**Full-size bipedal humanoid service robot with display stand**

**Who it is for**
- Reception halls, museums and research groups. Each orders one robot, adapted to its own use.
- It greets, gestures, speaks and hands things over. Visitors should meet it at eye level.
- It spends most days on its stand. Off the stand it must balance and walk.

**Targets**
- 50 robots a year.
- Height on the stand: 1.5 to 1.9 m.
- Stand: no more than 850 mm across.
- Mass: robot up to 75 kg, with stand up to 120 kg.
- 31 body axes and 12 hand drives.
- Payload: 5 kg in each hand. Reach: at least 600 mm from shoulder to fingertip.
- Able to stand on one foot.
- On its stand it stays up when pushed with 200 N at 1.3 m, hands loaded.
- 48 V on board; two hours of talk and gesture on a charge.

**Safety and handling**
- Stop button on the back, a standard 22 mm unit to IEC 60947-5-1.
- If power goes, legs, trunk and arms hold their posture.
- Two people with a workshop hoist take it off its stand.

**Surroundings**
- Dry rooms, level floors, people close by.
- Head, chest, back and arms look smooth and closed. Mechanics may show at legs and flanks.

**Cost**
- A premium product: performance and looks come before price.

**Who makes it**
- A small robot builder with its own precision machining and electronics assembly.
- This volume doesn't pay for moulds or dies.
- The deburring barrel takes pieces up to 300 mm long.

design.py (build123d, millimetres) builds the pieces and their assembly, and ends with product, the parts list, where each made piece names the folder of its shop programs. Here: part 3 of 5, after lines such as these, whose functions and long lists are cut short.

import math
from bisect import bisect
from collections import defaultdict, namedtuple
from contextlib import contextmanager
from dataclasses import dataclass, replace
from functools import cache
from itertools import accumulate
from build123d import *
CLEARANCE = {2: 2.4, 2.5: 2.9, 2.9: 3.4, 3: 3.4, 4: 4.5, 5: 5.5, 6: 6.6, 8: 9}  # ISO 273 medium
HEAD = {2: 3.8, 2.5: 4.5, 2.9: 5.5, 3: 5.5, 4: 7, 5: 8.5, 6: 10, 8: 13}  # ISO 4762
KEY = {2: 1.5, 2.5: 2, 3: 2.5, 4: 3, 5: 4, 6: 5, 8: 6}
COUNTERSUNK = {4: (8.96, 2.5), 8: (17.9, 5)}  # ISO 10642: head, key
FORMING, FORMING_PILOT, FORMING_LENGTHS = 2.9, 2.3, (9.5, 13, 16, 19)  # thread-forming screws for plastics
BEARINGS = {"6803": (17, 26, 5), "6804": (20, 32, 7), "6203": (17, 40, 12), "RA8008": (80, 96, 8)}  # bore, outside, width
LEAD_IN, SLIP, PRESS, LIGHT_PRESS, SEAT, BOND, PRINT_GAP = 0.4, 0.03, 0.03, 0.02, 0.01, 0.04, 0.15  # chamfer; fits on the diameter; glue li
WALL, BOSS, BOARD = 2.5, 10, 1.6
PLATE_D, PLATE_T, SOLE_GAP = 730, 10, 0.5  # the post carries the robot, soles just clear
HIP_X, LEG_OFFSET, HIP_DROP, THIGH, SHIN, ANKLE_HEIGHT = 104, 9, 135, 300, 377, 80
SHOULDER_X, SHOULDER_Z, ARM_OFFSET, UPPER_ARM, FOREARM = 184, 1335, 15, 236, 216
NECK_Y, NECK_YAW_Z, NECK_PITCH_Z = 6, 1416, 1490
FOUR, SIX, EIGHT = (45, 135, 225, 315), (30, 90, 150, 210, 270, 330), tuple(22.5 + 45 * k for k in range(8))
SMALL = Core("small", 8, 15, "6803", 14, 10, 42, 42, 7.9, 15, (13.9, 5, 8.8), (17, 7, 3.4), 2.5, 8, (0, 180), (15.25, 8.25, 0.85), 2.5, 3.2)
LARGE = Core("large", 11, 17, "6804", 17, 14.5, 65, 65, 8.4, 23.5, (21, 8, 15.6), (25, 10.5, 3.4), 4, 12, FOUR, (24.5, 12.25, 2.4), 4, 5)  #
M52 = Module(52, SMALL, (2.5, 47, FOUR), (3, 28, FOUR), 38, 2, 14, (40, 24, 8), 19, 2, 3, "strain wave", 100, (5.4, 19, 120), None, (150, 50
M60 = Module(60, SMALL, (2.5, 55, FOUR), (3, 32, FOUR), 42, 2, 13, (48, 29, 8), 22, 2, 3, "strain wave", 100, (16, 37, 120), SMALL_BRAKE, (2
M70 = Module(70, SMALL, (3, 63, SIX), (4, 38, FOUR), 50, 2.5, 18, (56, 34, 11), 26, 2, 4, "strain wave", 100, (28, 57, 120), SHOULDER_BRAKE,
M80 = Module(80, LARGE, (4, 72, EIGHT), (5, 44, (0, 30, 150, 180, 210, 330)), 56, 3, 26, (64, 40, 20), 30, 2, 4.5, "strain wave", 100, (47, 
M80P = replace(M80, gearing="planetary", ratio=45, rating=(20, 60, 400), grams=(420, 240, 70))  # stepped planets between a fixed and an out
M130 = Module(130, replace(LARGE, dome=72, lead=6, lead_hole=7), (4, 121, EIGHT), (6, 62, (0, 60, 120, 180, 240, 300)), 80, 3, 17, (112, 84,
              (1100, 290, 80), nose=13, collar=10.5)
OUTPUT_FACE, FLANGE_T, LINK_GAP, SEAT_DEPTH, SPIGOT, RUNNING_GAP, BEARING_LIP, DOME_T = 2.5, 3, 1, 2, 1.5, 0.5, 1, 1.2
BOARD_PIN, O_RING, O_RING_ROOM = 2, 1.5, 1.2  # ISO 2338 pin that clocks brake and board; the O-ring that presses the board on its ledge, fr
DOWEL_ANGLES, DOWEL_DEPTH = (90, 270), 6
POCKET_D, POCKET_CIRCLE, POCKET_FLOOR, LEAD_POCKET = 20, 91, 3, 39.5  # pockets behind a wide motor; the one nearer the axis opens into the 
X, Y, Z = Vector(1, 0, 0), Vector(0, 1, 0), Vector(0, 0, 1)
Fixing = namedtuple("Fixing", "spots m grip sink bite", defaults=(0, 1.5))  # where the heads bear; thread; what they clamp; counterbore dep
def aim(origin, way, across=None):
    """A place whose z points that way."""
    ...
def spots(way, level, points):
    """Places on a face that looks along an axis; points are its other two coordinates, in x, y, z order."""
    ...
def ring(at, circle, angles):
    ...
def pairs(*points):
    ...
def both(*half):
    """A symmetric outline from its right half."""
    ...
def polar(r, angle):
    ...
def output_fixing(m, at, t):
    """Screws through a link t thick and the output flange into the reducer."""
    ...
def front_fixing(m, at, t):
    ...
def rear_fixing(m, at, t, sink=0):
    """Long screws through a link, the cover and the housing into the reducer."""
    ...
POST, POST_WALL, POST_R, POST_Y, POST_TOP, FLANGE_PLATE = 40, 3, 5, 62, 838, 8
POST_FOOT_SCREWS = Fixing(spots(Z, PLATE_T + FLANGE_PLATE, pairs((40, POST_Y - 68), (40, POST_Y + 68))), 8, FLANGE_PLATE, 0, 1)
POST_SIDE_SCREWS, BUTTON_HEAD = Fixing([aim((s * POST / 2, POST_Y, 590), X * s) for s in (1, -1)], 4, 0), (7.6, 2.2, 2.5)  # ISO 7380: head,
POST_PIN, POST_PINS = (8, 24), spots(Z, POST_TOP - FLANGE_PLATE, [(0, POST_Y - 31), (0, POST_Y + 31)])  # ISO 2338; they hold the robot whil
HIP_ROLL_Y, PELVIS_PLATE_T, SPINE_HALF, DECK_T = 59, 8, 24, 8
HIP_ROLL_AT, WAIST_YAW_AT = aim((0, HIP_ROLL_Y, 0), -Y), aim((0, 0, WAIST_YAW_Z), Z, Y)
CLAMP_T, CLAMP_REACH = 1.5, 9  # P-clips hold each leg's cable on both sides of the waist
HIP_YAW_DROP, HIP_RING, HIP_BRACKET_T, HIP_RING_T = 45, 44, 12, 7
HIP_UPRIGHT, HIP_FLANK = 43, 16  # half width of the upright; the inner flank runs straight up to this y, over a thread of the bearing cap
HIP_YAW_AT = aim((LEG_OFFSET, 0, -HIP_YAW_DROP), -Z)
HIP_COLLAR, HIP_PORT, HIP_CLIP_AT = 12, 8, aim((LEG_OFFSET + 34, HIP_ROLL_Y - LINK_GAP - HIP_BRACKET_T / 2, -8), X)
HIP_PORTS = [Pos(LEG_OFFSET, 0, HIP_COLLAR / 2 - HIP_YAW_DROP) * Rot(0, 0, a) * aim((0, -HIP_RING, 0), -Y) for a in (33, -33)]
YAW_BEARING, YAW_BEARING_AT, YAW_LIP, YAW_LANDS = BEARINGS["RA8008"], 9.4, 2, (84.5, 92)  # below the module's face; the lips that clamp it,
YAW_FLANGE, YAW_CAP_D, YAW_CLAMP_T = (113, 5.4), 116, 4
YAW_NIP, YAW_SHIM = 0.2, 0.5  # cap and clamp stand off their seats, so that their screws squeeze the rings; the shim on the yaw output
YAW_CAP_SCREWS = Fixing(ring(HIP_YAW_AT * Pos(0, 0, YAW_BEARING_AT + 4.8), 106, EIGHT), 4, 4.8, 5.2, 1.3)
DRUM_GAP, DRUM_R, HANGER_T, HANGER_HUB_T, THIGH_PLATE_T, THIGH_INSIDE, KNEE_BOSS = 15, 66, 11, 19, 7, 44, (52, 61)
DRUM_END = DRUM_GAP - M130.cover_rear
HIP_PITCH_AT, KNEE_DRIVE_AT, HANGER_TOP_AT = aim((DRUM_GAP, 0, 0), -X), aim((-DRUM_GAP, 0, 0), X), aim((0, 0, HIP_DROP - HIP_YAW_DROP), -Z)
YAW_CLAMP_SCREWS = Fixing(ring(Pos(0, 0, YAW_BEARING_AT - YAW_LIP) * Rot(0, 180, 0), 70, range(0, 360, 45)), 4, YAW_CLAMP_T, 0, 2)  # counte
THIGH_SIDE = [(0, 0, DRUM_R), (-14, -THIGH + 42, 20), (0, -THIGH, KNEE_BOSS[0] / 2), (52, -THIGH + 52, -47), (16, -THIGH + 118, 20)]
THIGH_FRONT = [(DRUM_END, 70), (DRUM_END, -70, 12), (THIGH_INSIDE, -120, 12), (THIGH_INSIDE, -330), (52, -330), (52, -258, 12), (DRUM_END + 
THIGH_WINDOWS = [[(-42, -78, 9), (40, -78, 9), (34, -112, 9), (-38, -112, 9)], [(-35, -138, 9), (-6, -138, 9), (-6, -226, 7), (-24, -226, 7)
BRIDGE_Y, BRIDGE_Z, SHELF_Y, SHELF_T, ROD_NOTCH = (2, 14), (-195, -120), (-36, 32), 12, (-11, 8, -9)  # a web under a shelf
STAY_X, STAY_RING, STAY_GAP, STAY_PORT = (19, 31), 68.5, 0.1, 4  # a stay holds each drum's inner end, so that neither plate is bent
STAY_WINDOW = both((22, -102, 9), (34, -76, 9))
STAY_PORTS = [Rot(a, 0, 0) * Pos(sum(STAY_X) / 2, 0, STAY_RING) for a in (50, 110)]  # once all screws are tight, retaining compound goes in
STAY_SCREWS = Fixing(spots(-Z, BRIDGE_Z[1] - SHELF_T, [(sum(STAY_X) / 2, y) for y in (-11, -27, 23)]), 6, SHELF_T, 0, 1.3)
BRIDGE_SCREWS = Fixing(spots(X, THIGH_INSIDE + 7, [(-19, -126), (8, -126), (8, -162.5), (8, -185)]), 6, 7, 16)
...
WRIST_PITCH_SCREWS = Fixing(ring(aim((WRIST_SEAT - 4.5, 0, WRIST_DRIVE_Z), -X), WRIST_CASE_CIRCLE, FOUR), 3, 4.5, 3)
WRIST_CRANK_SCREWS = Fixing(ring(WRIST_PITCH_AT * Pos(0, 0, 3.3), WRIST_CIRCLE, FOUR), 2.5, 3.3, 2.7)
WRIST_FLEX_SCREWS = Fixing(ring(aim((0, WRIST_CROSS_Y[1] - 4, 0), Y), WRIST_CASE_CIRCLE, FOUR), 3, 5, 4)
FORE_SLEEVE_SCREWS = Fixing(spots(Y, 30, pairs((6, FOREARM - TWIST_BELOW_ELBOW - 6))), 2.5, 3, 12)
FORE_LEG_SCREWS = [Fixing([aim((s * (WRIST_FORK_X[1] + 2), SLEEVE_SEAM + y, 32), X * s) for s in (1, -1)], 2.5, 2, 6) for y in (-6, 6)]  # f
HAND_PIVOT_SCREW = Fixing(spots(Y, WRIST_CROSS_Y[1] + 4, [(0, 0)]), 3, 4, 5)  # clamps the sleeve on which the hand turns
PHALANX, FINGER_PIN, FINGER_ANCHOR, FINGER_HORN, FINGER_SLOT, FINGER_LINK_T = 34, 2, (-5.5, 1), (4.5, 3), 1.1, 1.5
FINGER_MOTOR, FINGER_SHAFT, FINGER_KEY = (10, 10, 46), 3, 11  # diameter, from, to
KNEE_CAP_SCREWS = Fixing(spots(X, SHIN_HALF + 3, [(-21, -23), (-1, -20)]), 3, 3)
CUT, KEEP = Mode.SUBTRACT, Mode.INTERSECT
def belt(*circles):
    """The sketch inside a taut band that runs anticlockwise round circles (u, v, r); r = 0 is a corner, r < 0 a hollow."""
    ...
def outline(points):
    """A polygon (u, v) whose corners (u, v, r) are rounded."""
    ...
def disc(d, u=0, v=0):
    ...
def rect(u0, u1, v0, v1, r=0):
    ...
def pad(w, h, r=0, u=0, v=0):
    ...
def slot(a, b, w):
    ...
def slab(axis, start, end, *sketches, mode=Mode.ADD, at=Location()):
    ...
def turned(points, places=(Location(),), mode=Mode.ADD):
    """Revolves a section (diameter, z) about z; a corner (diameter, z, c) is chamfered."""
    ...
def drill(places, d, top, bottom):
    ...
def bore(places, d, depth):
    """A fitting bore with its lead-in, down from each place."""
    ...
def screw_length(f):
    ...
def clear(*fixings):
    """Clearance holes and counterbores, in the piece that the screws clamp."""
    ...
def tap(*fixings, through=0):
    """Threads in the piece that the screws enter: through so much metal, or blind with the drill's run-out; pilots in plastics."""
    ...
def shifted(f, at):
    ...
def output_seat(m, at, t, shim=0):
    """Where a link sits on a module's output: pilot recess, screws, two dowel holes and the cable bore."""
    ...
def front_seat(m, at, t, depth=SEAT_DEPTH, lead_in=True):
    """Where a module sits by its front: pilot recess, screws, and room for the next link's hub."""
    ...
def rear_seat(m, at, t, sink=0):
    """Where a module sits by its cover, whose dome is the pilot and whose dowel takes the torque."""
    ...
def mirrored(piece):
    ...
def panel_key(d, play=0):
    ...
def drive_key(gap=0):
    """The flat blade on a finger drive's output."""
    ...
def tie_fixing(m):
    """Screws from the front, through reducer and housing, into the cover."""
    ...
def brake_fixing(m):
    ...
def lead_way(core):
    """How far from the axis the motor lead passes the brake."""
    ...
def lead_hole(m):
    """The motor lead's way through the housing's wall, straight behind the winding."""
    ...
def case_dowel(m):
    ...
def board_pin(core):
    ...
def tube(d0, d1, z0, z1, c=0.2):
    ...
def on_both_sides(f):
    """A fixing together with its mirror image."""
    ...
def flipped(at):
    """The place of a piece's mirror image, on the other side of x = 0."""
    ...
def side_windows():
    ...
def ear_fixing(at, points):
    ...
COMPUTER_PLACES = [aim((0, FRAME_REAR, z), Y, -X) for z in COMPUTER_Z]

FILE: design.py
@cache
def make_rear_frame():
    r, top = LIFTING_EYE[1] / 2, FRAME_SIDE[-1][1]
    ear = [(LIFTING_X + r, top, 6), (LIFTING_X + r, LIFTING_Z + r, r - 1), (LIFTING_X - r, LIFTING_Z + r, r - 1), (LIFTING_X - r, top, 6)]
    with BuildPart() as part:
        slab(Y, FRAME_Y, FRAME_REAR, outline(both(*FRAME_SIDE, *ear)))
        slab(Y, FRAME_Y, FRAME_REAR, *(disc(LIFTING_EYE[0], *p) for p in pairs((LIFTING_X, LIFTING_Z))), mode=CUT)  # eyes for hoist and tether
        slab(Y, FRAME_Y, FRAME_REAR, *side_windows(), *map(outline, REAR_WINDOWS), mode=CUT)
        slab(Y, FRAME_Y, FRAME_REAR, *(disc(12, *p) for p in CHEST_SPOTS), mode=CUT)  # the driver's way to the chest screws
        clear(REAR_FRAME_SCREWS)
        tap(BACK_SCREWS, TORSO_CLAMP_SCREWS, *(ear_fixing(at, COMPUTER_SPOTS) for at in COMPUTER_PLACES), through=REAR_FRAME_T)
    return part.part


def frame_threads(chosen):
    tap(*(f._replace(spots=[s for s in f.spots if chosen(s.position)]) for f in (FRONT_FRAME_SCREWS, REAR_FRAME_SCREWS)))


@cache
def make_battery_shelf():
    with BuildPart() as part:
        slab(Z, *SHELF_Z, pad(2 * SHELF_HALF, 2 * FRAME_Y, 2))
        slab(Z, *SHELF_Z, *(pad(50, 56, 9, x, 0) for x in (-58, 0, 58)), mode=CUT)
        clear(BATTERY_SCREWS)
        frame_threads(lambda p: p.Z < SHELF_Z[1])
    return part.part


@cache
def make_shoulder_plate():
    with BuildPart() as part:
        slab(X, SHOULDER_FACE - SEAT_DEPTH, SHOULDER_FACE + SHOULDER_PLATE_T, rect(-FRAME_Y, FRAME_Y, SHOULDER_PLATE_LOW, FRAME_TOP + 2, 2))
        front_seat(M70, SHOULDER_PITCH_AT, SHOULDER_PLATE_T)
        tap(SOCKET_SCREWS, through=10)
        frame_threads(lambda p: p.X > SHOULDER_FACE and p.Z > SHOULDER_PLATE_LOW)
    return part.part


@cache
def make_neck_deck():
    half, t = NECK_DECK
    with BuildPart() as part:
        slab(Z, FRAME_TOP - t, FRAME_TOP, pad(2 * half, 2 * FRAME_Y, 2))
        rear_seat(M52, NECK_YAW_AT, t, 3)
        frame_threads(lambda p: abs(p.X) < half)
    return part.part


@cache
def make_neck_bracket():
    low, seat = NECK_YAW_Z + LINK_GAP, NECK_PITCH_AT.position.X + M52.cover_rear
    top, back = low + NECK_HUB_T, seat - SMALL_RING_T - 1
    with BuildPart() as part:
        slab(Z, low, top, outline([(back, NECK_Y - 22), (22, NECK_Y - 22, 21), (22, NECK_Y + 32, 10), (-14, NECK_Y + 32, 4), (seat + 2, NECK_Y + 22), (back, NECK_Y + 22)]))
        slab(X, back, seat, belt((NECK_Y, NECK_PITCH_Z, 27), (NECK_Y - 22, top, 0), (NECK_Y + 22, top, 0)))
        output_seat(M52, NECK_YAW_AT, NECK_HUB_T)
        rear_seat(M52, NECK_PITCH_AT, SMALL_RING_T + 1)
        slab(X, back, seat, disc(NECK_GROMMET, NECK_Y, NECK_CABLE_Z), mode=CUT)  # cable way
        tap(NECK_COVER_SCREWS)
    return part.part


@cache
def make_head_frame():
    inner, (front, rear) = NECK_PITCH_AT.position.X + LINK_GAP, HEAD_PLATE_Y
    with BuildPart() as part:
        slab(Y, front, rear, rect(-46, 46, 1519, 1606, 7))
        slab(X, inner, inner + SMALL_HUB_T, belt((NECK_Y, NECK_PITCH_Z, rear - NECK_Y), (rear, 1570, 0), (front - 4, 1570, 0)))
        output_seat(M52, NECK_PITCH_AT, SMALL_HUB_T)
        slab(Y, front, rear, disc(NECK_GROMMET, 0, HEAD_CABLE_Z), mode=CUT)
        drill(HEAD_SCREWS.spots, CLEARANCE[FORMING], 0, -HEAD_SCREWS.grip)
        tap(HEAD_HUB_SCREWS, through=rear - front)
    return part.part


# ================================================================ legs
@cache
def make_left_hip_bracket():
    rear, low, top = HIP_ROLL_Y - LINK_GAP, -HIP_YAW_DROP - YAW_BEARING_AT, -HIP_YAW_DROP + HIP_COLLAR
    left, right, brim = -HIP_UPRIGHT, HIP_UPRIGHT, low + YAW_FLANGE[1]
    with BuildPart() as part:
        slab(Z, low, brim, disc(YAW_FLANGE[0], LEG_OFFSET))
        slab(Z, brim, top, belt((LEG_OFFSET, 0, HIP_RING), (right, rear - HIP_BRACKET_T - 2, 0), (right, rear, 0), (left, rear, 0), (left, HIP_FLANK, 0)))
        slab(Y, rear - HIP_BRACKET_T, rear, belt((0, 0, right), (left, top, 0), (right, top, 0)))
        drill([HIP_YAW_AT], YAW_LANDS[1], YAW_BEARING_AT, HIP_RING_T)
        tap(YAW_CAP_SCREWS)
        output_seat(M130, HIP_ROLL_AT, HIP_BRACKET_T)
        front_seat(M80, HIP_YAW_AT, HIP_RING_T, HIP_COLLAR, lead_in=False)  # the module's own chamfer leads it in
        drill(HIP_PORTS, HIP_PORT, 1, -8)
    return part.part


@cache
def make_right_hip_bracket():
    return mirrored(make_left_hip_bracket())


def yaw_cap_section():
    """It centres itself on the bearing before its screws are tightened, so that the two yaw bearings don't fight; its skirt hides the bracket's flange."""
    (_, seat, width), top, skirt = YAW_BEARING, YAW_BEARING_AT, YAW_FLANGE[0] + 0.4
    rim, end = top - YAW_FLANGE[1] + 0.3, top + width + YAW_LIP
    return ((skirt, rim), (YAW_CAP_D, rim, 0.3), (YAW_CAP_D, end, 0.5), (YAW_LANDS[1], end), (YAW_LANDS[1], top + width), (seat + SEAT, top + width), (seat + SEAT, top + YAW_NIP, LEAD_IN), (skirt, top + YAW_NIP))


def yaw_clamp_section():
    top, spigot = YAW_BEARING_AT - YAW_LIP, YAW_BEARING[0] - 0.1
    return ((M80.hub + 0.4, top), (YAW_LANDS[0], top, 0.3), (YAW_LANDS[0], YAW_BEARING_AT), (spigot, YAW_BEARING_AT), (spigot, top + YAW_CLAMP_T, LEAD_IN), (M80.hub + 0.4, top + YAW_CLAMP_T))


@cache
def make_yaw_bearing_cap():
    with BuildPart() as part:
        turned(yaw_cap_section())
        clear(shifted(YAW_CAP_SCREWS, HIP_YAW_AT.inverse()))
    return part.part


@cache
def make_yaw_bearing_clamp():
    head, hole = COUNTERSUNK[YAW_CLAMP_SCREWS.m][0], CLEARANCE[YAW_CLAMP_SCREWS.m]
    with BuildPart() as part:
        turned(yaw_clamp_section())
        turned([(0, 0), (head, 0), (hole, (hole - head) / 2), (hole, -YAW_CLAMP_T), (0, -YAW_CLAMP_T)], YAW_CLAMP_SCREWS.spots, CUT)
    return part.part


@cache
def make_yaw_shim():
    """Its thickness is picked for each hip, so that the yaw bearing and the reducer's own aren't strained against each other along the axis."""
    m, circle, angles = M80.output
    with BuildPart() as part:
        tube(LARGE.bore + 4, M80.flange - 0.5, 0, YAW_SHIM)
        drill(ring(Location(), circle, angles + DOWEL_ANGLES), CLEARANCE[m], YAW_SHIM, 0)
    return part.part


@cache
def make_hip_hanger():
    face, top = DRUM_GAP - LINK_GAP, HANGER_TOP_AT.position.Z - LINK_GAP
    under, seat, start, shoulder, end = top - HANGER_HUB_T, YAW_BEARING[0] - SEAT, YAW_BEARING_AT - YAW_LIP + YAW_CLAMP_T, YAW_BEARING_AT + YAW_BEARING[2], LINK_GAP + HANGER_HUB_T
    with BuildPart() as part:
        turned([(0, LINK_GAP), (M80.hub, LINK_GAP), (M80.hub, start + YAW_NIP), (seat, start + YAW_NIP), (seat, shoulder), (YAW_LANDS[0], shoulder), (YAW_LANDS[0], end), (0, end)], [HANGER_TOP_AT])
        slab(X, face - HANGER_T, face, belt((0, 0, 43), (43, under, 0), (-43, under, 0)))
        tap(shifted(YAW_CLAMP_SCREWS, HANGER_TOP_AT), through=end - start)
        slab(X, face - HANGER_T, face - HANGER_T + PIN_RELIEF[1], disc(PIN_RELIEF[0]), mode=CUT)
        output_seat(M80, HANGER_TOP_AT, HANGER_HUB_T, YAW_SHIM)
        output_seat(M130, HIP_PITCH_AT, HANGER_T - PIN_RELIEF[1])
    return part.part


@cache
def make_thigh_plate():
    d, end = KNEE_BOSS
    _, outer, width = BEARINGS["6203"]
    with BuildPart() as part:
        slab(X, THIGH_INSIDE, DRUM_END + THIGH_PLATE_T, belt(*THIGH_SIDE))
        slab(Y, -80, 80, outline(THIGH_FRONT), mode=KEEP)
        slab(X, THIGH_INSIDE, end, disc(d, 0, -THIGH))
        slab(X, 0, 80, *map(outline, THIGH_WINDOWS), mode=CUT)
        rear_seat(M130, HIP_PITCH_AT, THIGH_PLATE_T, 4)
        bore([aim((THIGH_INSIDE, 0, -THIGH), -X)], outer - LIGHT_PRESS, width)
        slab(X, THIGH_INSIDE, end, disc(KNEE_OPENING, 0, -THIGH), mode=CUT)
        clear(BRIDGE_SCREWS)
    return part.part


@cache
def make_opposite_thigh_plate():
    return mirrored(make_thigh_plate())


@cache
def make_thigh_bridge():
    (low, top), (front, rear), (left, right, end), half = BRIDGE_Z, SHELF_Y, ROD_NOTCH, THIGH_INSIDE
    with BuildPart() as part:
        slab(Y, *BRIDGE_Y, rect(-half, half, low, top))
        slab(Z, top - SHELF_T, top, outline([(-half, front), (left, front), (left, end, 5.5), (right, end, 5.5), (right, front), (half, front), (half, rear), (-half, rear)]))
        slab(Y, *BRIDGE_Y, pad(24, 36, 9, 0, (low + top - SHELF_T) / 2), mode=CUT)
        tap(on_both_sides(BRIDGE_SCREWS))
        clear(THIGH_SHELL_SCREWS, on_both_sides(STAY_SCREWS))
    return part.part


@cache
def make_drum_stay():
    (front, rear), foot = SHELF_Y, BRIDGE_Z[1]
    with BuildPart() as part:
        slab(X, *STAY_X, belt((0, 0, STAY_RING), (front, foot, 0), (rear, foot, 0)))
        slab(X, *STAY_X, outline(STAY_WINDOW), mode=CUT)
        bore(spots(X, STAY_X[1], [(0, 0)]), M130.d + STAY_GAP, STAY_X[1] - STAY_X[0])
        drill(STAY_PORTS, STAY_PORT, 1, -5)
        tap(STAY_SCREWS)
    return part.part


@cache
def make_knee_crank():
    face = -DRUM_GAP + LINK_GAP
    with BuildPart() as part:
        slab(X, face, face + KNEE_CRANK_T, belt((0, 0, 43), (*KNEE_LEVER, KNEE_EYE)))
        output_seat(M130, KNEE_CRANK_AT, KNEE_CRANK_T)
        bore(spots(X, face + KNEE_CRANK_T, [KNEE_LEVER]), PIN - 1, KNEE_CRANK_T)
    return part.part


@cache
def make_knee_rod():
    (y, z), eye, r, (more, below, above) = KNEE_LEVER, KNEE_EYE - 1, 20, KNEE_ROD_BELLY
    relief = y - eye + KNEE_ROD_W + r  # the rear edge stands back, to pass the knee's hub in a full bend
    with BuildPart() as part:
        slab(X, *KNEE_ROD_X, belt((y, z, eye), (y, z - THIGH, eye), (relief, z - THIGH + 24, -r), (relief, z - 24, -r)))
        slab(X, KNEE_ROD_X[0] - more, KNEE_ROD_X[1] + more, rect(y - eye, y - eye + KNEE_ROD_W, z - THIGH + above, z - below))
        bore(spots(X, KNEE_ROD_X[1], [(y, z), (y, z - THIGH)]), BUSH_D, 6)
    return part.part


def headed_pin_section(d, head, head_t, running, pressed):
    shank = d - 1 + (PRESS if d > WRIST_PIN else LIGHT_PRESS)
    return [(0, head_t), (head, head_t, 0.3), (head, 0), (d - SLIP, 0), (d - SLIP, -running), (shank, -running), (shank, -running - pressed, 0.3), (0, -running - pressed)]


@cache
def make_turned(section):
    """Pins, shafts and spacers."""
    with BuildPart() as part:
        turned(section)
    return part.part


@cache
def make_shin():
    (y, z), (half, low, high, floor), (wide, sill, lintel) = KNEE_LEVER, FORK_RELIEF, FORK_WINDOW
    with BuildPart() as part:
        slab(X, -FORK_HALF, FORK_HALF, belt(*SHIN_SIDE))
        slab(Y, -80, 90, outline(SHIN_FRONT), mode=KEEP)
        slab(X, KNEE_ROD_X[1] + 0.2, KNEE_LEVER_END, belt(SHIN_SIDE[0], (y, z, KNEE_EYE)))  # lever for the knee rod
        slab(Y, -40, 40, outline([(-FORK_GAP, -SHIN - 30), (FORK_GAP, -SHIN - 30), (FORK_GAP, FORK_TOP - SHIN, 5.5), (-FORK_GAP, FORK_TOP - SHIN, 5.5)]), mode=CUT)
        slab(Y, -40, floor, rect(-half, half, low - SHIN, high - SHIN, 5.5), mode=CUT)
        slab(Y, -40, 40, rect(-wide / 2, wide / 2, sill - SHIN, lintel - SHIN, 5.5), mode=CUT)  # round corners
        slab(X, -30, 30, belt(*SHIN_WINDOW), mode=CUT)
        for at in ANKLE_AT.values():
            front_seat(M80, at, SHIN_WALL, 2 * SHIN_HALF - SHIN_WALL)
        bore(spots(-X, KNEE_ROD_X[1] + 0.2, [KNEE_LEVER]), PIN - 1, KNEE_LEVER_END)
        bore(spots(X, SHIN_HALF, [(0, 0)]), KNEE_SHAFT, 2 * SHIN_HALF)
        bore(spots(X, FORK_HALF, [(0, -SHIN)]), BUSH_D, 2 * FORK_HALF)
        tap(on_both_sides(KNEE_CAP_SCREWS))
    return part.part


CRANK_R = math.hypot(*ANKLE_LEVER)
CRANK_FACE = ROD_X - BALL_HALF - (SHIN_HALF - SHIN_WALL)
CRANK_SCREW = Fixing([Pos(0, CRANK_R, CRANK_FACE + 2 * BALL_HALF)], 6, 2 * BALL_HALF)
BAR_SCREWS = on_both_sides(Fixing(spots(X, ROD_X + BALL_HALF, [ANKLE_LEVER]), 6, 2 * BALL_HALF))


@cache
def make_ankle_crank():
    with BuildPart() as part:
        slab(Z, LINK_GAP, LINK_GAP + ANKLE_CRANK_T, disc(M80.hub))
        slab(Z, SHIN_WALL + 1, LINK_GAP + ANKLE_CRANK_T, belt((0, 0, 36), (0, CRANK_R, 9)))
        slab(Z, LINK_GAP + ANKLE_CRANK_T, CRANK_FACE, belt((0, 0, 14), (0, CRANK_R, 7)))
        output_seat(M80, Location(), ANKLE_CRANK_T)
        drill([Location()], LARGE.bore + 4, CRANK_FACE, 0)
        tap(CRANK_SCREW, through=CRANK_FACE - SHIN_WALL)
    return part.part


def rod_length(name):
    _, y, z = ANKLE_DRIVES[name]
    return math.hypot(y, z + SHIN)


@cache
def make_ankle_rod(name):
    start, end = ROD_START, rod_length(name) - ROD_START
    with BuildPart() as part:
        slab(Z, start, end, disc(ROD_D))
        tap(Fixing([Pos(0, 0, end), aim((0, 0, start), -Z)], 6, 0, 0, 2.3))
    return part.part


@cache
def make_ankle_cross():
    w, length, h = CROSS
    with BuildPart() as part:
        slab(X, -w / 2, w / 2, pad(length, h, 4))
        bore([aim((s * w / 2, 0, 0), X * s) for s in (1, -1)], PIN - 1, w / 2)
        bore([aim((0, s * length / 2, 0), Y * s) for s in (1, -1)], PIN - 1, (length - PIN) / 2 - 0.5)
    return part.part


@cache
def make_ankle_pillow(end):
    r, foot = PILLOW_R[end], PILLOW_R[end] + PILLOW_FLARE
    with BuildPart() as part:
        slab(Y, *PILLOW_Y, belt((0, 0, r), (-r - 16, -14, -16), (-foot, BASE_TOP + 2, 0), (-foot, BASE_TOP, 0), (foot, BASE_TOP, 0), (foot, BASE_TOP + 2, 0), (r + 16, -14, -16)))
        bore([aim((0, PILLOW_Y[1], 0), Y)], BUSH_D, PILLOW_Y[1] - PILLOW_Y[0])
        tap(PILLOW_SCREWS)
    return part.part


@cache
def make_bar_block():
    y, z = ANKLE_LEVER
    with BuildPart() as part:
        slab(X, -BAR_BLOCK / 2, BAR_BLOCK / 2, belt((y, z, 10.5), (y - 10.5, BASE_TOP, 0), (y + 10.5, BASE_TOP, 0)))
        bore(spots(X, BAR_BLOCK / 2, [ANKLE_LEVER]), BAR_D, BAR_BLOCK)
        tap(BAR_BLOCK_SCREWS)
    return part.part


@cache
def make_cross_bar():
    with BuildPart() as part:
        turned(CROSS_BAR)
        tap(shifted(BAR_SCREWS, aim((0, *ANKLE_LEVER), X).inverse()))
    return part.part


@cache
def make_foot_plate():
    under = FOOT_TOP - FOOT_T
    with BuildPart() as part:
        slab(Z, under, FOOT_TOP, belt(*((u, v, r - 1) for u, v, r in FOOT_OUTLINE)))
        slab(Z, FOOT_TOP - 4, FOOT_TOP, *(slot((5 - w / 2, y), (w / 2 - 5, y), 11) for y, w in FOOT_GROOVES), mode=CUT)
        tap(SENSOR_FOOT_SCREWS, through=FOOT_T)
    return part.part


@cache
def make_ankle_base():
    """Carries pillows and bar block. It comes off the sensor from above, so the bushes are changed without touching the sole."""
    with BuildPart() as part:
        slab(Z, BASE_UNDER, BASE_TOP, outline(BASE_OUTLINE))
        clear(SENSOR_TOP_SCREWS, PILLOW_SCREWS, shifted(PILLOW_SCREWS, Rot(0, 0, 180)), BAR_BLOCK_SCREWS)
    return part.part


@cache
def make_foot_sensor():
    d, (flange, t) = FOOT_SENSOR[0], SENSOR_FLANGE
    with BuildPart() as part:
        turned([(0, FOOT_TOP), (flange, FOOT_TOP, LEAD_IN), (flange, FOOT_TOP + t, 1), (d, FOOT_TOP + t), (d, BASE_UNDER - 2, 1), (d - 4, BASE_UNDER - 2), (d - 4, BASE_UNDER), (0, BASE_UNDER)])
        clear(SENSOR_FOOT_SCREWS)
        tap(SENSOR_TOP_SCREWS, through=10)
    return part.part


@cache
def make_sole():
    (count, d), shape = TREAD, belt(*FOOT_OUTLINE)
    edge = shape.outer_wire()
    toe = edge.param_at_point((0, FOOT_OUTLINE[0][1] - FOOT_OUTLINE[0][2], 0))
    with BuildPart() as part:
        slab(Z, -ANKLE_HEIGHT, SOLE_T - ANKLE_HEIGHT, shape)
        drill([Pos(edge @ ((toe + k / count) % 1)) for k in range(count)], d, 0, -ANKLE_HEIGHT)
    return part.part

# ================================================================ arm frames
@cache
def make_shoulder_bracket():
    root, leg = SHOULDER_IN_AT.position.X + LINK_GAP, SHOULDER_ROLL_AT.position.Y + LINK_GAP
    face, back = root + SHOULDER_HUB_T, leg + SHOULDER_LEG_T
    with BuildPart() as part:
        slab(X, root, face, disc(M70.hub))
        slab(X, face - 12, face, belt((0, 0, M70.hub / 2), (back, -M70.hub / 2 + 6, 0), (back, M70.hub / 2 - 6, 0)))
        slab(Y, back - 8, back, belt((0, 0, M70.hub / 2), (face, M70.hub / 2 - 6, 0), (face, 6 - M70.hub / 2, 0)))
        slab(Y, leg, back, disc(M70.hub))
        output_seat(M70, SHOULDER_IN_AT, SHOULDER_HUB_T)
        output_seat(M70, SHOULDER_ROLL_AT, SHOULDER_LEG_T)
        slab(Y, 0, back, disc(7, face - 6, 0), mode=CUT)  # cable way
        tap(SHOULDER_CAP_SCREWS, through=8)
    return part.part


@cache
def make_left_upper_arm_frame():
    face, seat, (wide, deep, flange), (low, high) = SHOULDER_ROLL_AT.position.Y, TWIST_ABOVE_ELBOW - M60.cover_rear - UPPER_ARM, ARM_CHANNEL, ARM_CHANNEL_Z
    web, back, top, left, right = face - SEAT_DEPTH, face + ARM_FRAME_T, seat + ARM_FOOT_T, ARM_OFFSET - wide / 2, ARM_OFFSET + wide / 2
    with BuildPart() as part:
        slab(Y, web, back, belt((0, 0, ARM_RING), (left - 30, -66, -30), (left, top, 0), (right, top, 0), (right, low, 0)))
        slab(Y, back - ARM_HEEL_T, web, rect(left, right, top, high))
        slab(Y, back - deep, back - ARM_HEEL_T, rect(left, right, low, high))
        slab(Y, back - deep, web, rect(left + flange, right - flange, low + flange, high - flange, 8.5), mode=CUT)
        slab(Z, seat, top, belt((ARM_OFFSET, 0, ELBOW_RING), (right, back, 0), (left, back, 0)))
        front_seat(M70, SHOULDER_ROLL_AT, ARM_FRAME_T)
        rear_seat(M60, ELBOW_PLACE * ARM_TWIST_AT, ARM_FOOT_T)
        tap(UPPER_SLEEVE_SCREWS, BALL_SCREWS, through=11)
    return part.part


@cache
def make_right_upper_arm_frame():
    return mirrored(make_left_upper_arm_frame())


@cache
def make_elbow_bracket():
    top, seat, r = TWIST_ABOVE_ELBOW - LINK_GAP, ELBOW_FACE + M60.cover_rear, 8.5
    under, back, neck = top - NECK_HUB_T, seat - SMALL_HUB_T, math.sqrt((ELBOW_RING + r) ** 2 - (ELBOW_YOKE + r) ** 2) + 0.1
    with BuildPart() as part:
        slab(Z, under, top, belt((0, 0, M60.hub / 2), (-ELBOW_WEB, ELBOW_YOKE, 0), (-ELBOW_WEB, -ELBOW_YOKE, 0)))
        slab(X, back, seat, belt((0, 0, ELBOW_RING), (ELBOW_YOKE + r, neck, -r), (ELBOW_YOKE, top, 0), (-ELBOW_YOKE, top, 0), (-ELBOW_YOKE - r, neck, -r)))
        slab(X, seat, -ELBOW_WEB, saddle(ELBOW_YOKE, top))
        turned([(SLEEVE_ROOM, top), (100, top), (100, ELBOW_R + 1), (SLEEVE_ROOM, ELBOW_R + 1)], mode=CUT)  # it turns inside the upper arm's shell
        output_seat(M60, ARM_TWIST_AT, NECK_HUB_T)
        rear_seat(M60, ELBOW_AT, SMALL_HUB_T, 2.7)
        tap(shifted(ELBOW_CAP_SCREWS, Rot(0, 180, 0)), through=SMALL_HUB_T)
        elbow_cable_way(back, back + ELBOW_GROOVE, ELBOW_CABLE_Z[0])
    return part.part


def saddle(half, end):
    """The thick part of a leg, from just clear of the elbow's module to z = end."""
    return (rect(-half, half, *sorted((math.copysign(ELBOW_RING - 5, end), end))) - disc(2 * ELBOW_RING)).face()


def forearm_lug(gap=0):
    """A ring about the elbow's axis that tapers to the leg's waist."""
    return belt((0, 0, ELBOW_RING + gap), (-ELBOW_LEG - gap, ELBOW_WAIST - gap, 0), (ELBOW_LEG + gap, ELBOW_WAIST - gap, 0))


def forearm_foot(gap=0):
    back = ELBOW_FACE + LINK_GAP + SMALL_HUB_T
    return belt((0, 0, M52.d / 2 + 1 + gap), (back, -ELBOW_LEG - 2 * gap, 0), (back, ELBOW_LEG + 2 * gap, 0))


def elbow_cable_way(start, end, z):
    slab(X, start, end, rect(-ELBOW_GROMMET / 2, ELBOW_GROMMET / 2, min(0, z), max(0, z)), mode=CUT)
    slab(X, -31, 31, disc(ELBOW_GROMMET, 0, z), mode=CUT)


@cache
def make_forearm_bracket():
    inner, seat, r = ELBOW_FACE + LINK_GAP, -TWIST_BELOW_ELBOW - M52.cover_rear, 10
    back, top = inner + SMALL_HUB_T, seat + FOREARM_FOOT_T
    with BuildPart() as part:
        slab(X, inner, back, belt((0, 0, ELBOW_RING), (-ELBOW_LEG - r, ELBOW_WAIST - 2, -r), (-ELBOW_LEG, top, 0), (ELBOW_LEG, top, 0), (ELBOW_LEG + r, ELBOW_WAIST - 2, -r)))
        slab(X, ELBOW_WEB, inner, saddle(ELBOW_LEG, top))
        slab(Z, seat, top, forearm_foot())
        output_seat(M60, ELBOW_AT, SMALL_HUB_T)
        rear_seat(M52, FOREARM_TWIST_AT, FOREARM_FOOT_T)
        tap(ELBOW_CAP_SCREWS, CUFF_SCREWS, through=back - ELBOW_WEB)
        elbow_cable_way(back - ELBOW_GROOVE, back, ELBOW_CABLE_Z[1])
    return part.part


@cache
def make_left_wrist_fork():
    (inner, outer), half = WRIST_FORK_X, WRIST_LEG / 2
    top = WRIST_TOP_AT.position.Z - LINK_GAP
    under, seat = top - WRIST_FORK_T, (0, WRIST_DRIVE_Z, half)
    with BuildPart() as part:
        slab(X, -outer, outer, belt((0, 0, 10), (40, 24, -30), seat, (half, top, 0), (-half, top, 0), seat, (-40, 24, -30)))
        slab(Y, -half, half, outline([(inner, -20), (inner, under, 5.5), (WRIST_SEAT, under, 5.5), (WRIST_SEAT, 40), (-inner, 32, 8), (-inner, -20)]), mode=CUT)
        slab(X, -outer - WRIST_PAD, -outer, belt(seat, (half, top, 0), (-half, top, 0)))
        slab(Z, under, top, rect(-outer, outer, -22, 27, 8))
        output_seat(M52, WRIST_TOP_AT, WRIST_FORK_T)
        slab(X, -outer, outer, disc(WRIST_BUSH), mode=CUT)
        clear(WRIST_PITCH_SCREWS)
        tap(FORE_SLEEVE_SCREWS)
        tap(*FORE_LEG_SCREWS, through=outer + WRIST_SEAT)
    return part.part


@cache
def make_right_wrist_fork():
    return mirrored(make_left_wrist_fork())


@cache
def make_wrist_cross():
    half, (front, rear), d = WRIST_CROSS_HALF, WRIST_CROSS_Y, WRIST_DRIVE[0]
    with BuildPart() as part:
        slab(Y, front, rear, pad(2 * half, 2 * half, 16))
        slab(X, -WRIST_FORK_X[0] + 0.2, WRIST_FORK_X[0] - 0.2, disc(9))
        bore([aim((0, front, 0), -Y)], d, WRIST_FLEX_AT.position.Y + sum(WRIST_DRIVE[1:]) - front)
        slab(X, -30, 30, disc(WRIST_PIN), mode=CUT)
        slab(X, half - 9, half, disc(LINK_PIN, WRIST_LEVER, 0), mode=CUT)
        tap(HAND_PIVOT_SCREW, through=rear)
        slab(Z, -half, half, pad(*SMALL.window, 0, WRIST_FLEX_AT.position.Y - WRIST_SOCKET[0]), mode=CUT)  # the plugs go in here once the actuator is home
        clear(WRIST_FLEX_SCREWS)
    return part.part


@cache
def make_wrist_crank():
    face = WRIST_PITCH_AT.position.X
    with BuildPart() as part:
        slab(X, face, WRIST_CROSS_HALF, belt((0, WRIST_DRIVE_Z, 13.5), (WRIST_LEVER, WRIST_DRIVE_Z, 5)))
        slab(X, face, WRIST_CROSS_HALF, disc(LINK_PIN, WRIST_LEVER, WRIST_DRIVE_Z), mode=CUT)
        clear(WRIST_CRANK_SCREWS)
    return part.part


@cache
def make_flat_link(length, width, t, hole):
    with BuildPart() as part:
        with BuildSketch():
            SlotCenterPoint((length / 2, 0), (length, 0), 0.7 * width)
            with Locations((0, 0), (length, 0)):
                Circle(width / 2)
                Circle(hole / 2, mode=CUT)
        extrude(amount=t)
    return part.part


FINGER_LINK = (math.dist(FINGER_ANCHOR, (FINGER_HORN[0], FINGER_HORN[1] - PHALANX)), 4.4, FINGER_LINK_T, FINGER_PIN + 0.1)
WRIST_LINK = (WRIST_DRIVE_Z, 10, 2, LINK_PIN + 1)


def rod_section(d, length, hole=0):
    return ((hole, 0), (d, 0, 0.3), (d, length, 0.3), (hole, length))


def sleeve_section(core, length=4):
    return ((core.lead, 0), (core.lead_hole - BOND, 0), (core.lead_hole - BOND, -length), (core.lead, -length))


KNEE_PIN = tuple(headed_pin_section(PIN, 18, 1.2, 6.4, KNEE_CRANK_T - 0.2))  # its head runs behind the hanger, which keeps it in
SHIN_PIN = tuple(headed_pin_section(PIN, 18, 1.2, 6.4, KNEE_LEVER_END - KNEE_ROD_X[1] - 0.4))
SHIN_PIN_AT = aim((KNEE_ROD_X[0] - 0.2, *KNEE_LEVER), -X)
ROLL_PIN = tuple(headed_pin_section(PIN, 22, 3, 12.4, 14))
WRIST_LINK_PIN = tuple(headed_pin_section(LINK_PIN + 1, 7, 1, 2.4, 5.8))
PITCH_PIN = tuple(headed_pin_section(PIN, 18, 1.5, FORK_HALF + 0.2 - CROSS[0] / 2, CROSS[0] / 2 - 0.3))  # one from each side; f7 in ISO 3547 bushes
PULLER_THREAD = 5
AXLE_SEAT, AXLE_FIT, AXLE_HALF = KNEE_SHAFT - SEAT, KNEE_SHAFT + SEAT + PRESS, AXLE_END - 0.3  # the bearings slide on (g6) and are clamped; drive fit in the shin, up to the collar
KNEE_AXLE = ((0, -AXLE_HALF), (AXLE_SEAT, -AXLE_HALF, 0.5), (AXLE_SEAT, -SHIN_HALF - 1), (AXLE_FIT, -SHIN_HALF), (AXLE_FIT, SHIN_HALF), (AXLE_COLLAR, SHIN_HALF), (AXLE_COLLAR, THIGH_INSIDE),
             (AXLE_SEAT, THIGH_INSIDE), (AXLE_SEAT, AXLE_HALF, 0.5), (0, AXLE_HALF))
AXLE_CAP = ((CLEARANCE[8], AXLE_END), (AXLE_COLLAR + 2, AXLE_END), (AXLE_COLLAR + 2, AXLE_END + 1), (KNEE_OPENING - 1, AXLE_END + 1), (KNEE_OPENING - 1, KNEE_BOSS[1], 0.5),
            (COUNTERSUNK[8][0], KNEE_BOSS[1]), (CLEARANCE[8], KNEE_BOSS[1] - (COUNTERSUNK[8][0] - CLEARANCE[8]) / 2))
KNEE_SPACER = rod_section(AXLE_COLLAR, THIGH_INSIDE - SHIN_HALF, KNEE_SHAFT + 0.2)
CROSS_BAR = ((0, BALL_HALF - ROD_X), (BAR_D + PRESS, BALL_HALF - ROD_X, 1.5), (BAR_D + PRESS, BAR_BLOCK / 2), (BAR_D + 2, BAR_BLOCK / 2), (BAR_D + 2, BAR_BLOCK / 2 + 2), (BAR_D + PRESS, BAR_BLOCK / 2 + 2),
             (BAR_D + PRESS, ROD_X - BALL_HALF, 1.5), (0, ROD_X - BALL_HALF))  # pressed in up to its collar


@cache
def make_knee_axle():
    with BuildPart() as part:
        turned(KNEE_AXLE)
        tap(AXLE_SCREWS)
    return part.part


@cache
def make_ankle_pin(section):
    """Its head is tapped for a puller."""
    with BuildPart() as part:
        turned(section)
        tap(Fixing([Pos(0, 0, section[0][1])], PULLER_THREAD, 0))
    return part.part


@cache
def make_shin_pin():
    with BuildPart() as part:
        turned(SHIN_PIN)
        tap(shifted(SHIN_PIN_SCREW, SHIN_PIN_AT.inverse()))
    return part.part


# ================================================================ boards and bought units
@cache
def make_cable_clip():
    base, d, height = CLIP
    with BuildPart() as part:
        slab(Z, 0, 1.5, pad(base, base, 2))
        slab(Y, -3, 3, disc(d + 2.5, 0, height))
        slab(Y, -3, 3, disc(d, 0, height), rect(-1, 1, height, 2 * height), mode=CUT)
    return part.part


@cache
def make_cable_clamp():
    _, d, height = CLIP
    with BuildPart() as part:
        slab(Z, -CLAMP_T, 0, outline([(-4.5, -4.5, 4), (CLAMP_REACH, -4.5), (CLAMP_REACH, 4.5), (-4.5, 4.5, 4)]))
        slab(Y, -4.5, 4.5, disc(d + 2 * CLAMP_T, CLAMP_REACH, height - CLAMP_T))
        slab(Y, -4.5, 4.5, disc(d, CLAMP_REACH, height - CLAMP_T), mode=CUT)
        drill([Location()], CLEARANCE[3], 0, -CLAMP_T)
    return part.part


@cache
def make_grommet(hole, t):
    with BuildPart() as part:
        turned([(hole - 2, 1, 0.4), (hole + 3, 1, 0.4), (hole + 3, 0), (hole, 0), (hole, -t, 0.3), (hole - 2, -t, 0.4)])
    return part.part


@cache
def make_power_board():
    with BuildPart() as part:
        with BuildSketch():
            RectangleRounded(*POWER_BOARD, POWER_BOARD_R)
            with Locations(*POWER_BOARD_SPOTS):
                Circle(POWER_BOARD_HOLE / 2, mode=CUT)
            with Locations(*((x, POWER_FUSE_Z) for x, _ in POWER_OUTLETS), POWER_DUMP_FUSE):
                Circle(1.2, mode=CUT)  # the fuse holders' pegs
        extrude(amount=BOARD)
    return part.part


@cache
def make_screw(m, length):
    with BuildPart() as part:
        if m == FORMING:
            turned([(0, 2.4), (HEAD[m], 2.4, 1), (HEAD[m], 0), (m, 0), (m, 2.3 - length), (0.6, -length), (0, -length)])
        else:
            turned([(0, m), (HEAD[m], m, m / 10), (HEAD[m], 0), (m, 0), (m, -length, min(0.12 * m, 0.6)), (0, -length)])
            with BuildSketch(Plane.XY.offset(m)):
                RegularPolygon(KEY[m] / 2, 6, major_radius=False)
            extrude(amount=-0.55 * m, mode=CUT)
    return part.part


@cache
def make_countersunk_screw(m, length):
    head, key = COUNTERSUNK[m]
    with BuildPart() as part:
        turned([(0, 0), (head, 0), (m, (m - head) / 2), (m, -length, min(0.12 * m, 0.6)), (0, -length)])
        with BuildSketch():
            RegularPolygon(key / 2, 6, major_radius=False)
        extrude(amount=-m / 2, mode=CUT)
    return part.part


@cache
def make_button_screw(m, length):
    head, height, key = BUTTON_HEAD
    with BuildPart() as part:
        turned([(0, height), (head, height), (head, 0), (m, 0), (m, -length, 0.12 * m), (0, -length)])
        fillet(part.edges().filter_by(GeomType.CIRCLE).sort_by(Axis.Z)[-1], height - 0.1)
        with BuildSketch(Plane.XY.offset(height)):
            RegularPolygon(key / 2, 6, major_radius=False)
        extrude(amount=-0.6 * height, mode=CUT)
    return part.part


@cache
def make_lock_nut():
    with BuildPart() as part:
        with BuildSketch():
            RegularPolygon(5, 6, major_radius=False)
            Circle(3, mode=CUT)
        extrude(amount=LOCK_NUT)
    return part.part


@cache
def make_rod_end():
    with BuildPart() as part:
        slab(X, -EYE[1] / 2, EYE[1] / 2, disc(EYE[0]))
        slab(Z, BALL_D / 2, ROD_END, disc(6))
        Sphere(BALL_D / 2 + 0.03, rotation=(0, 90, 0), mode=CUT)
    return part.part


@cache
def make_rod_end_ball():
    with BuildPart() as part:
        Sphere(BALL_D / 2)
        Cylinder(4.25, 2 * BALL_HALF)
        for s in (1, -1):  # the spacers' feet spread the screw's load
            slab(Z, s * (BALL_HALF - 1), s * BALL_HALF, disc(12))
        Cylinder(3.05, 2 * BALL_HALF, mode=CUT)
    return part.part


@cache
def make_wrist_actuator():
    d, length, nose = WRIST_DRIVE
    with BuildPart() as part:
        turned([(0, -nose - 8.05), (27.05, -nose - 8.05), (27.05, -nose - 1.95), (25.05, -nose - 1.95), (25.05, -nose), (d - SLIP, -nose, LEAD_IN), (d - SLIP, -nose - length, LEAD_IN), (0, -nose - length)])
        drill(ring(Pos(0, 0, -nose - length), WRIST_CASE_CIRCLE, FOUR), 3, 7, 0)
        for at in WRIST_SOCKETS:
            slab(Z, 0, SMALL.plug[2], pad(*SMALL.plug[:2], 2), mode=CUT, at=at)
    return part.part


@cache
def make_wrist_actuator_output():
    nose = WRIST_DRIVE[2]
    with BuildPart() as part:
        turned([(0, 0), (25, 0, 0.3), (25, -nose - 2), (27, -nose - 2), (27, -nose - 8), (0, -nose - 8)])
        drill(ring(Location(), WRIST_CIRCLE, FOUR), 2.5, 0, -7)
    return part.part


@cache
def make_finger_drive():
    d, start, end = FINGER_MOTOR
    with BuildPart() as part:
        slab(Z, start, end, disc(d))
        slab(Y, -8.5, -FINGER_SLOT, belt((0, 0, 7.5), (7.5, start, 0), (-7.5, start, 0)))
        slab(Y, -9, 0, disc(FINGER_SHAFT + 0.05), disc(FINGER_PIN, *FINGER_ANCHOR), mode=CUT)
        slab(Y, -6.55, -3.45, disc(7.1), mode=CUT)
    return part.part


@cache
def make_finger_drive_shaft():
    with BuildPart() as part:
        slab(Y, -8.5, FINGER_SLOT, disc(FINGER_SHAFT))
        slab(Y, -6.5, -3.5, disc(7))
        slab(Y, FINGER_SLOT, 7.5, drive_key())
    return part.part


@cache
def make_box(size, ears=(), t=EAR_T):
    """A cased unit standing on z = 0, with a drilled flange if it has ears."""
    w, h, high = size
    with BuildPart() as part:
        slab(Z, 0, high, pad(w, h, 2))
        if ears:
            slab(Z, 0, t, pad(2 * max(u for u, _ in ears) + 8, 2 * max(abs(v) for _, v in ears) + 12, 2))
            slab(Z, 0, t, *(disc(CLEARANCE[3], *p) for p in ears), mode=CUT)
    return part.part


@cache
def make_computer():
    w, h, high = COMPUTER
    with BuildPart() as part:
        add(make_box(COMPUTER, tuple(COMPUTER_SPOTS)))
        slab(Z, high - 10, high, *(pad(3, h, 0, s * x, 0) for x in range(31, 60, 6) for s in (1, -1)), mode=CUT)  # fins
        slab(Z, high, high + FAN[1], pad(FAN[0], FAN[0], 4))
        turned([(20, high + 2), (FAN[0] - 3, high + 2), (FAN[0] - 3, high + FAN[1]), (20, high + FAN[1])], mode=CUT)
    return part.part


@cache
def make_battery():
    w, deep, h = BATTERY
    with BuildPart() as part:
        slab(X, -w / 2, w / 2, pad(deep, h, 5, 0, SHELF_Z[1] + h / 2))
        tap(BATTERY_SCREWS, through=11)
    return part.part


@cache
def make_stop_button():
    with BuildPart() as part:
        turned([(0, 20), (30, 20, 3), (30, 12), (16, 9), (16, 4), (28, 4, 1), (28, 0), (STOP_THREAD, 0), (STOP_THREAD, -PANEL_BUSH), (20, -PANEL_BUSH), (20, -34), (0, -34)])
        slab(Z, -2, 0, panel_key(STOP_THREAD, 0.2))
    return part.part


@cache
def make_panel_fitting(face):
    """A push button, or with a sunk face a socket."""
    d = PANEL_THREAD
    with BuildPart() as part:
        turned([(0, face), (d - 3, face), (d - 3, 2), (d + 5, 2, 0.8), (d + 5, 0), (d, 0), (d, -PANEL_BUSH), (d - 2, -PANEL_BUSH), (d - 2, -28), (0, -28)])
        slab(Z, -2, 0, panel_key(d, 0.2))
    return part.part


@cache
def make_depth_camera():
    w, h, deep = DEPTH_CAMERA
    with BuildPart() as part:
        slab(Y, CAMERA_Y, CAMERA_Y + deep, pad(w, h, 2, 0, VISOR_Z))
        for x in LENSES:
            slab(Y, VISOR_Y[0] + 1.5 + x * x / (2 * VISOR_BOW), CAMERA_Y, disc(9, x, VISOR_Z))
    return part.part


# ================================================================ bookkeeping of copies, bodies and steps
class Frame:
    """A place in the robot. On the right side (hand = -1) all that is laid out from it is mirrored."""

    def __init__(self, place=Location(), hand=1):
        self.place, self.hand = place, hand

    def __mul__(self, at):
        return Frame(self.place * (at if self.hand > 0 else flipped(at)), self.hand)

    def point(self, x=0, y=0, z=0):
        return list((self.place * Pos(self.hand * x, y, z)).position)

    def way(self, v):
        return list((self.place * Pos(self.hand * v.X, v.Y, v.Z)).position - self.place.position)

    def axis(self, v):
        return self.way(v * self.hand)

    def alike(self, turn=Location()):
        """For pieces that both sides share: on the right they are turned round, not mirrored."""
        return Frame(self.place * turn if self.hand < 0 else self.place)


ABOUT_Y, ABOUT_Z = Rot(0, 180, 0), Rot(0, 0, 180)
places, bodies, screw_sizes = defaultdict(list), defaultdict(list), {}
joins, joints, loops, couples, drives, cables, tools, benches = [], [], [], [], [], [], [], [[]]


def copy(name, body, frame):
    places[name].append(frame.place)
    bodies[body].append(f"{name}-{len(places[name])}")
    return bodies[body][-1]


def step(copies, way=None, travel=250):
    benches[-1].append({"put": copies, **({"from": way, "travel": travel} if way else {})})
    return copies


def put(name, body, frame, way=None, join=None, turn=None, travel=250):
    """Fits one copy, coming from that way of its frame. join: the copy that holds it, and how."""
    new = copy(name, body, frame.alike(turn) if turn else frame)
    step([new], way and frame.way(way), travel)
    if join:
        joins.append([new, *join])
    return new


@contextmanager
def group(name, way=None, travel=400):
    """What is built aside first, and then comes from that way."""
    benches.append([])
    yield
    steps = benches.pop()
    benches[-1].append({"group": name, "steps": steps})
    step(["@" + name], way, travel)


def screw(f, body, frame):
    length = screw_length(f)
    name = f"Forming screw {f.m}x{length}" if f.m == FORMING else f"Screw M{f.m}x{length}"
    screw_sizes[name] = (f.m, length)
    ways = defaultdict(list)
    for spot in f.spots:
        ways[tuple(round(v, 6) for v in (frame * spot).way(Z))].append(copy(name, body, frame * spot))
    for way, copies in ways.items():
        step(copies, list(way), length + f.sink + 5)


def hinge(name, on, moves, frame, axis, span=None):
    joints.append({"name": name, "type": "hinge", "on": on, "moves": moves, "at": frame.point(), "axis": frame.axis(axis), **({"range": list(span)} if span else {})})


def drive(name, by, rating, brake=False, partner=None):
    drives.append({"joint": name, "by": by, **dict(zip(("rated", "peak", "speed"), rating)), "brake": brake, **({"with": partner} if partner else {})})


def on(body, frame, *points):
    return [[body, frame.point(*p)] for p in points]


def cable(d, *runs):
    cables.append({"d": d, "finish": "black rubber", "through": [p for run in runs for p in run]})


def twin(d, across, *runs):
    """Two leads side by side."""
    for s in (0.55, -0.55):
        cable(d, [[body, list(Vector(p) + across * s * d)] for run in runs for body, p in run])


class Actuator:
    """One joint module: its copies on the fixed link, the moving link and the rotor, built aside as a group."""

    def __init__(self, m, name, fixed, moving, case, output, span=None, sense=1, way=None, serves=None, partner=None, lined=True):
        hinge(name, fixed, moving, case, Z * sense, span)
        hinge(rotor := name + " rotor", fixed, rotor, case, Z * sense)
        self.m, self.fixed, self.moving, self.case, self.output = m, fixed, moving, case.alike(), output.alike()
        case, output, size, kind, core = self.case, self.output, m.d, f"{m.d}{'P' * (m is M80P)}", m.core.name
        with group(name + " module", way):
            housing = put(f"Housing {size}", fixed, case)
            put(f"Lead grommet {'short' if m.nose else core}", fixed, case * lead_hole(m) * Pos(0, 0, m.wall_front), -Z, (housing, "glue"), travel=100)
            put(f"Board pin {m.pin_length}", fixed, case * board_pin(m.core) * Pos(0, 0, m.wall_front - m.pin_length), -Z, (housing, "press"), travel=100)
            stator = put(f"Stator {size}", fixed, case, Z, (housing, "glue"), travel=100)
            seat = case * Pos(0, 0, m.bearing_rear)
            outer, inner = step([copy(f"Outer ring {m.core.bearing}", fixed, seat), copy(f"Inner ring {m.core.bearing}", rotor, seat)], case.way(-Z), 100)
            with group(rotor, case.way(Z), 100):  # pressed in by its front end, with a sleeve behind the bearing's inner ring
                shaft = put(f"Rotor shaft {size}", rotor, case)
                magnets = put(f"Magnet ring {size}", rotor, case, -Z, (shaft, "glue"), travel=100)
            if m.brake:
                wall = case * Pos(0, 0, m.wall_rear)
                step([copy(f"Brake coil {m.brake.name}", fixed, wall), copy(f"Brake disc {m.brake.name}", rotor, wall)], case.way(-Z), 100)
                screw(brake_fixing(m), fixed, case)
            self.reducer, carrier, sun = step([copy(f"Reducer case {kind}", fixed, case), copy(f"Reducer output {kind}", moving, output), copy(f"Reducer input {kind}", rotor, case)], case.way(Z), 100)
            spindle = put(f"Output shaft {size}", moving, output, Z, (carrier, "glue"), travel=100)
            if lined:
                put(f"Bore liner {size}", moving, output, Z, (spindle, "press"), travel=100)
            put(f"Rotor code ring {core}", rotor, case * Pos(0, 0, m.ledge), -Z, (shaft, "glue"), travel=100)
            put(f"Output code ring {core}", moving, output * Pos(0, 0, m.ledge), -Z, (spindle, "glue"), travel=100)
            with group(name + " driver", case.way(-Z), 100):
                board = put(f"Driver board {core}", fixed, case * aim((0, 0, m.ledge), -Z))
                for s in (1, -1):
                    put(f"Bus plug {core}", fixed, case * aim((0, s * m.core.plug_at, m.board_rear), -Z), Z, (board, "solder"), travel=30)
            put(f"Board ring {core}", fixed, case * Pos(0, 0, m.board_rear - O_RING_ROOM / 2), -Z, travel=100)
            with group(name + " cover", case.way(-Z), 100):
                cover = put(f"Cover {size}", fixed, case)
                if m.core is not SMALL:
                    put("Gap pad", fixed, case * Pos(0, 0, m.board_rear), Z, (cover, "glue"), travel=30)
                for at in case_dowel(m):
                    put(f"Cover dowel {core}", fixed, case * at * Pos(0, 0, m.cover_rear + (m.cover_t - m.core.dowel_length) / 2), -Z, (cover, "press"), travel=30)
            screw(tie_fixing(m), fixed, case)
        joins.extend([[outer, housing, "glue"], [inner, shaft, "press"]])
        couples.append({"follows": rotor, "drive": name, "ratio": m.ratio if m.gearing == "planetary" else -m.ratio, "between": [sun, carrier], "unit": True})
        # Both ankle motors work on each ankle axis; each axis lists one of them, with the torque of the two at mid-range
        drive(serves or name, [stator, magnets], [v * (2 if serves and k < 2 else 1) for k, v in enumerate(m.rating)], bool(m.brake), partner)
        x, past, winding = lead_hole(m).position.X, lead_way(m.core), m.stator_rear - m.coil_head
        if m.nose:  # the middle one of the three phase wires, which lie side by side across the pocket
            low = m.wall_front - POCKET_FLOOR
            cable(PHASE_WIRE, on(fixed, case, (x, 0, winding), (x - 0.6, 0, low), (x - 4, 0, low - 4), (past + 7, 0, low - 5.5), (past + 1.5, 0, low - 9.5), (past - 1, 0, m.ledge)))
        else:
            cable(m.core.lead, on(fixed, case, (x, 0, winding), (x, 0, m.wall_rear), (x, 0, m.ledge)))
        if m.brake:
            (u, v), end = polar(past - 2, 20), m.wall_rear - m.brake.length
            twin(LEAD, Vector(case.way(Y)), on(fixed, case, (u + 1, v, end), (u + 1, v, m.ledge)))

    def bolt_front(self, t):
        screw(front_fixing(self.m, Location(), t), self.fixed, self.case)

    def bolt_rear(self, t, sink=0):
        screw(rear_fixing(self.m, Location(), t, sink), self.fixed, self.case)

    def bolt_output(self, t):
        screw(output_fixing(self.m, Location(), t), self.moving, self.output)

    def plug(self, frame, way):
        """A lead's way out of the bus plug that lies that way from the axis."""
        y = math.copysign(self.m.core.plug_at, Vector(frame.way(way)).dot(Vector(self.case.way(Y))))
        top = self.m.board_rear - self.m.core.plug[2]
        return on(self.fixed, self.case, (0, y, top), (0, y, top - 0.5))

    def through(self, x=0, y=0):
        """The way through the hollow shaft, from the cover to the output."""
        return on(self.fixed, self.case, (x, y, self.m.rear), (x, y, self.m.ledge)) + on(self.moving, self.case, (x, y, -8), (x, y, OUTPUT_FACE))

    def onward(self, frame, way, rise=6):
        """From the outgoing socket over the cover and through the shaft."""
        start, bore_way = self.plug(frame, way), self.through()
        a, b, up = Vector(start[1][1]), Vector(bore_way[0][1]), Vector(self.case.way(Z * -rise))
        return [*start, *([self.fixed, list((a + b) / 2 + (a - b) * u / 2 + up * v)] for u, v in (polar(1, angle) for angle in (45, 90, 135))), *bore_way]


def link_between(frame, a, b, normal):
    """The frame of a flat link whose eyes lie at a and b."""
    return frame * aim(a, normal, Vector(b) - Vector(a))

# ================================================================ the robot, in the order of assembly
def build_stand(floor):
    """Screwed to the pelvis, so one body with it. With four screws out, a hoist lifts the robot off its two pins by the rear frame's eyes."""
    put("Stand plate", "pelvis", floor)
    with group("post", [0, 0, 1], 100):
        foot = put("Post foot", "pelvis", floor)
        post = put("Post", "pelvis", floor, Z, (foot, "weld"))  # MIG fillet welds
        for angle in range(0, 360, 90):
            joins.append([put("Gusset", "pelvis", floor * Pos(0, POST_Y, PLATE_T + FLANGE_PLATE) * Rot(0, 0, angle) * Pos(POST / 2, 0, 0) * Rot(90, 0, 0), X, (post, "weld")), foot, "weld"])
        head = put("Post head", "pelvis", floor, Z, (post, "weld"))
        for at in POST_PINS:
            put("Post pin", "pelvis", floor * at, Z, (head, "press"), travel=40)
    screw(POST_FOOT_SCREWS, "pelvis", floor)
    for at in POST_SIDE_SCREWS.spots:
        put("Post side screw", "pelvis", floor * at, Z, travel=12)


def build_foot(side, ankle, foot):
    """Foot, cross and cross bar, built aside."""
    body, cross = f"{side} foot", f"{side} ankle cross"
    plate = put("Foot plate", body, foot)
    put("Sole", body, foot, -Z, (plate, "glue"))
    put("Foot sensor", body, foot, Z)
    screw(SENSOR_FOOT_SCREWS, body, foot)
    with group(f"{side} ankle base", foot.way(Z)):
        put("Ankle base", body, foot)
        with group(cross, foot.way(Z)):
            block = put("Ankle cross", cross, ankle)
            for name, end in (("rear", foot), ("front", foot * ABOUT_Z)):
                with group(f"{side} {name} pillow", end.way(Y)):
                    pillow = put(f"{name.title()} ankle pillow", body, end)
                    put("Ankle bush", body, end * aim((0, PILLOW_Y[0], 0), Y), Z, (pillow, "press"))
                put("Roll pin", cross, end * aim((0, PILLOW_Y[1] + 0.2, 0), Y), Z, (block, "press"))
        for end in (foot, foot * ABOUT_Z):
            screw(PILLOW_SCREWS, body, end)
        with group(f"{side} bar block", foot.way(Z)):
            holder = put("Bar block", body, foot)
            put("Cross bar", body, foot * aim((0, *ANKLE_LEVER), X), Z, (holder, "press"))
        screw(BAR_BLOCK_SCREWS, body, foot)
    screw(SENSOR_TOP_SCREWS, body, foot)
    return block
